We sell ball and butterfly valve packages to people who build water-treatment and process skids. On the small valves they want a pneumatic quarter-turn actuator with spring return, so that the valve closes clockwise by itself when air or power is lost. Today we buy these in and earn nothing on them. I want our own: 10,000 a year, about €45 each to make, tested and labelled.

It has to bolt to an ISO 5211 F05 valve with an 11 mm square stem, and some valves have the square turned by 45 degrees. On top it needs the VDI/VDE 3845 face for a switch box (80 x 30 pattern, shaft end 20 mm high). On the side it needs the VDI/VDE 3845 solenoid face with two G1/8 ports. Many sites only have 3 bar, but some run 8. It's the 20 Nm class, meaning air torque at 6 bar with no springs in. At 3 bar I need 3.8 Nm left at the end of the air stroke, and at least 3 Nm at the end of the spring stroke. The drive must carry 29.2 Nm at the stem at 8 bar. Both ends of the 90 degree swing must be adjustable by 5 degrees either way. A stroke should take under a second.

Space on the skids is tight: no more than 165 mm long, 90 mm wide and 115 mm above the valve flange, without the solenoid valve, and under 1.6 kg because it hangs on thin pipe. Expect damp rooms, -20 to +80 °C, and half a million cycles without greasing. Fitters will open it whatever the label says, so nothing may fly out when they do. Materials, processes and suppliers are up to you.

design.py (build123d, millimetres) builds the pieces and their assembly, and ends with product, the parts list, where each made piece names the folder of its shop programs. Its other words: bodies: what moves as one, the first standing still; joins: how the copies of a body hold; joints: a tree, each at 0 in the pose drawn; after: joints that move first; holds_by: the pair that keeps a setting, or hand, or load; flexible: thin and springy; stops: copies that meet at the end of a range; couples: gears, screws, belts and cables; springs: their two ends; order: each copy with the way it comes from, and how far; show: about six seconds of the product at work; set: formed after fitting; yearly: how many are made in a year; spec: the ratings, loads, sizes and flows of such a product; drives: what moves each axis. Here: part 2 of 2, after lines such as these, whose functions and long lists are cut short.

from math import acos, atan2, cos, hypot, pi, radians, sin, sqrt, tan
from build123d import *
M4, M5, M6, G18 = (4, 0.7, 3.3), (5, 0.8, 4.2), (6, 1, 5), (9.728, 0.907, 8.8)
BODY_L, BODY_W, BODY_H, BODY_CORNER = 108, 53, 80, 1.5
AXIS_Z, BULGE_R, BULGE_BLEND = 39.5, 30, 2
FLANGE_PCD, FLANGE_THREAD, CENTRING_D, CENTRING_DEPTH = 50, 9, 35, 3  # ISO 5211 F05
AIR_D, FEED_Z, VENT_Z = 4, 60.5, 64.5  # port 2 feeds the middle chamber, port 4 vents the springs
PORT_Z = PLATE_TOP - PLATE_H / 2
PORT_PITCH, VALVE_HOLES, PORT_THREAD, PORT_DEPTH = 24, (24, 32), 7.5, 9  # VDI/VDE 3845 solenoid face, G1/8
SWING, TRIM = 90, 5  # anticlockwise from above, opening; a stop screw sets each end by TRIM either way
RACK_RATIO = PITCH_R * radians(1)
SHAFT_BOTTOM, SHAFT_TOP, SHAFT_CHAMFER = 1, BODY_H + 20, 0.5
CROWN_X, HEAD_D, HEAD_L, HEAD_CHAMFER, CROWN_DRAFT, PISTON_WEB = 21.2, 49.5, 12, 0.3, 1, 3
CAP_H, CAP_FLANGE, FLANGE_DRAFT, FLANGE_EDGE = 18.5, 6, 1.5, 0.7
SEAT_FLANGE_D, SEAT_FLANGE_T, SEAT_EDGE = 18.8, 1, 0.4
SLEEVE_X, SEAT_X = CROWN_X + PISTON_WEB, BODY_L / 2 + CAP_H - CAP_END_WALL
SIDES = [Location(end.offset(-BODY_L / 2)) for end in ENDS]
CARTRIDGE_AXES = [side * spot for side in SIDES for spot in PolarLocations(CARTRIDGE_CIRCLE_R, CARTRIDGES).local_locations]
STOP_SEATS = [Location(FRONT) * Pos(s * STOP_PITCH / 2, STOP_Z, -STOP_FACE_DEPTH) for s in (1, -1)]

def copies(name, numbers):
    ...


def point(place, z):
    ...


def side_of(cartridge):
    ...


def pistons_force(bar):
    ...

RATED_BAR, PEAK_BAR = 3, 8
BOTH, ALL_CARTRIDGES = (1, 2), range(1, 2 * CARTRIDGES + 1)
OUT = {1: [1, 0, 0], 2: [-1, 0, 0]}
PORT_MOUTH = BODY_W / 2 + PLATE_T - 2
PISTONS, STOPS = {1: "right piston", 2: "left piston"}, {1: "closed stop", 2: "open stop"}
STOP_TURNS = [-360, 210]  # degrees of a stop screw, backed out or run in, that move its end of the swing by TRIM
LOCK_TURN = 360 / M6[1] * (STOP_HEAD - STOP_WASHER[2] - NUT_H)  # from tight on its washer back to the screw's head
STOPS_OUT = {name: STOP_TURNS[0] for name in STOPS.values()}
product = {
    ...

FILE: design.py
    "joins": [
        ["Lower bush-1", "Pinion shaft-1", "snap"],
        ["Upper bush-1", "Body-1", "press"],
        ["Retaining ring-1", "Pinion shaft-1", "snap"],
        ["Rating label-1", "Body-1", "glue"],
        *[[f"Guide band-{n}", f"Piston-{n}", "snap"] for n in BOTH],
        *[[f"Passage plug-{n}", "Body-1", "press"] for n in BOTH],  # the cap stands behind it
        *[[f"Cartridge pin-{n}", f"Spring seat-{n}", "stake"] for n in ALL_CARTRIDGES],
    ],
    "joints": [
        {"name": "swing", "type": "hinge", "on": "housing", "moves": "shaft", "at": [0, 0, AXIS_Z], "axis": [0, 0, 1], "range": [-TRIM, SWING + TRIM], "after": STOPS_OUT},
        *[{"name": f"{PISTONS[n]} stroke", "type": "slide", "on": "housing", "moves": PISTONS[n], "at": point(SIDES[n - 1], CROWN_X), "axis": OUT[n],
           "range": [-TRIM * RACK_RATIO, (SWING + TRIM) * RACK_RATIO], "after": STOPS_OUT} for n in BOTH],
        *[{"name": STOPS[n], "type": "screw", "on": "housing", "moves": STOPS[n], "at": point(STOP_SEATS[n - 1], 0), "axis": [0, 1, 0], "pitch": M6[1],
           "range": STOP_TURNS, "after": {f"{STOPS[n]} lock": -LOCK_TURN, "swing": SWING / 2}, "holds_by": [f"Lock nut-{n}", f"Stop washer-{n}"]} for n in BOTH],
        *[{"name": f"{STOPS[n]} lock", "type": "screw", "on": STOPS[n], "moves": f"{STOPS[n]} lock", "at": point(STOP_SEATS[n - 1], 0), "axis": [0, 1, 0], "pitch": M6[1],
           "range": [-LOCK_TURN, 0], "holds_by": [f"Lock nut-{n}", f"Stop washer-{n}"]} for n in BOTH],
    ],
    "couples": [{"follows": f"{PISTONS[n]} stroke", "drive": "swing", "ratio": RACK_RATIO, "between": [f"Piston-{n}", "Pinion shaft-1"]} for n in BOTH],
    # With the screws backed out. As drawn they are set to 0 and 90 degrees, and the springs hold the cam on the first.
    "stops": [
        {"joint": "swing", "at": -TRIM, "between": ["Stop cam-1", "Stop screw-1"]},
        {"joint": "swing", "at": SWING + TRIM, "between": ["Stop cam-1", "Stop screw-2"]},
    ],
    "springs": [{"copy": f"Spring-{n}", "from": [PISTONS[side_of(n)], point(axis, SLEEVE_X + SEAT_FLANGE_T)], "to": ["housing", point(axis, SEAT_X - SEAT_FLANGE_T)]}
                for n, axis in zip(ALL_CARTRIDGES, CARTRIDGE_AXES)],
    # Supply: air into port 2 (at +x), from the user's 3/2 valve on the port plate; port 4 breathes. Nothing is electric.
    # Before friction, two 50 pistons on a 10 pitch radius give 11.8 Nm at the rated 3 bar, and 31.4 Nm at the peak of 8 bar.
    # The springs give 4.3 Nm closed and 6.7 Nm open, which leaves 7.5 Nm closed and 5.1 Nm open at 3 bar.
    # Greased, the seals and thrust ring take 0.7 Nm and teeth and guides 7%: the strokes end with 3.3 Nm on springs and 4.1 Nm on air.
    "drives": [{"joint": "right piston stroke", "by": ["Body-1", "Piston-1"], "rated": pistons_force(RATED_BAR), "peak": pistons_force(PEAK_BAR), "speed": 30, "brake": False}],
    "order": [
        {"put": ["Body-1"]},
        *[{"put": [f"Passage plug-{n}"], "from": OUT[n], "travel": 15} for n in BOTH],
        # Bores, seals, bushes, teeth, bands and pads are greased for life as they go in
        {"put": ["Upper shaft O-ring-1"], "from": [0, 0, -1], "travel": 90},
        {"put": ["Upper bush-1"], "from": [0, 0, -1], "travel": 90},
        {"group": "shaft", "steps": [
            {"put": ["Pinion shaft-1"]},
            {"put": ["Lower bush-1"], "from": [0, 0, -1], "travel": 25},
            {"put": ["Lower shaft O-ring-1"], "from": [0, 0, -1], "travel": 20}]},
        {"put": ["Stop cam-1"], "path": [[0, 0, -15], [80, 0, 0]]},
        {"put": ["@shaft"], "from": [0, 0, -1], "travel": 110},
        {"put": ["Thrust ring-1"], "from": [0, 0, 1], "travel": 30},
        {"put": ["Thrust washer-1"], "from": [0, 0, 1], "travel": 30},
        {"put": ["Retaining ring-1"], "from": [0, 0, 1], "travel": 30},
        # Timing: held by its flats, the shaft stands some 60 degrees past open; both racks are offered at once, and it winds them in.
        # With the slot across the body both heads lie 20.8 below the ends; a rack that is a tooth out is 3.9 off. Here they go in one by one
        *[step for n in BOTH for step in (
            {"group": PISTONS[n], "steps": [
                {"put": [f"Piston-{n}"]},
                {"put": [f"Piston O-ring-{n}"], "from": OUT[n], "travel": 20},
                {"put": [f"Guide band-{n}"], "from": OUT[n], "travel": 15},
                {"put": [f"Rack pad-{n}"], "from": [0, -OUT[n][0], 0], "travel": 15}]},
            {"put": [f"@{PISTONS[n]}"], "from": OUT[n], "travel": 80})],
        *[step for n in ALL_CARTRIDGES for step in (
            {"group": f"cartridge {n}", "steps": [
                {"put": [f"Spring seat-{n}"]},
                {"put": [f"Spring-{n}"], "from": OUT[3 - side_of(n)], "travel": 15},
                {"put": [f"Spring sleeve-{n}"], "from": OUT[3 - side_of(n)], "travel": 30},
                {"put": [f"Cartridge pin-{n}"], "from": OUT[3 - side_of(n)], "travel": 50}]},
            {"put": [f"@cartridge {n}"], "from": OUT[side_of(n)], "travel": 40})],
        *[step for n in BOTH for step in (
            {"group": f"cap {n}", "steps": [{"put": [f"End cap-{n}"]}, {"put": [f"Cap O-ring-{n}"], "from": OUT[3 - n], "travel": 10}]},
            {"put": [f"@cap {n}"], "from": OUT[n], "travel": 30},
            {"put": copies("Cap washer", range(4 * n - 3, 4 * n + 1)), "from": OUT[n], "travel": 20},
            {"put": copies("Cap screw", range(4 * n - 3, 4 * n + 1)), "from": OUT[n], "travel": 35})],
        *[step for n in BOTH for step in (
            {"group": f"stop {n}", "steps": [
                {"put": [f"Stop screw-{n}"]},
                *[{"put": [f"{name}-{n}"], "from": [0, 1, 0], "travel": 30} for name in ("Lock nut", "Stop washer", "Stop O-ring")]]},
            {"put": [f"@stop {n}"], "from": [0, -1, 0], "travel": 30})],
        {"group": "port plate", "steps": [{"put": ["Port plate-1"]}, {"put": copies("Port O-ring", BOTH), "from": [0, -1, 0], "travel": 10}]},
        {"put": ["@port plate"], "from": [0, 1, 0], "travel": 20},
        {"put": copies("Plate washer", BOTH), "from": [0, 1, 0], "travel": 20},
        {"put": copies("Plate screw", BOTH), "from": [0, 1, 0], "travel": 30},
        {"put": ["Rating label-1"], "from": [0, 1, 0], "travel": 20},
    ],
    "show": [
        {"move": {"swing": SWING}, "seconds": 1.5},
        {"move": {"swing": SWING}, "seconds": 0.7},
        {"move": {"swing": 0}, "seconds": 1.2},
        {"move": {"swing": SWING}, "seconds": 1.4},
        {"move": {"swing": 0}, "seconds": 1.2},
    ],
    "spec": {
        "grams": 1383,
        "mates": [["Body-1", f"PCD {FLANGE_PCD}"], ["Port plate-1", "G1/8"]],
        "size": [BODY_L + 2 * CAP_H, None, SHAFT_TOP],
        "loads": [{"in": "Body-1", "bar": PEAK_BAR}, {"joint": "swing", "newton_metres": 29.2}],
        "work": [{"drive": "right piston stroke", "by": "fluid", "out": "swing", "travel": SWING, "newtons": 3800, "rated": pistons_force(RATED_BAR)}],
        "flows": [
            {"of": "air", "bar": PEAK_BAR, "in": [PORT_PITCH / 2, PORT_MOUTH, PORT_Z], "out": [PORT_PITCH / 2, 0, FEED_Z], "bore": 3},
            *[{"of": "air", "bar": PEAK_BAR, "in": [-PORT_PITCH / 2, PORT_MOUTH, PORT_Z], "out": point(side, BODY_L / 2), "bore": 2} for side in SIDES],
        ],
    },
}
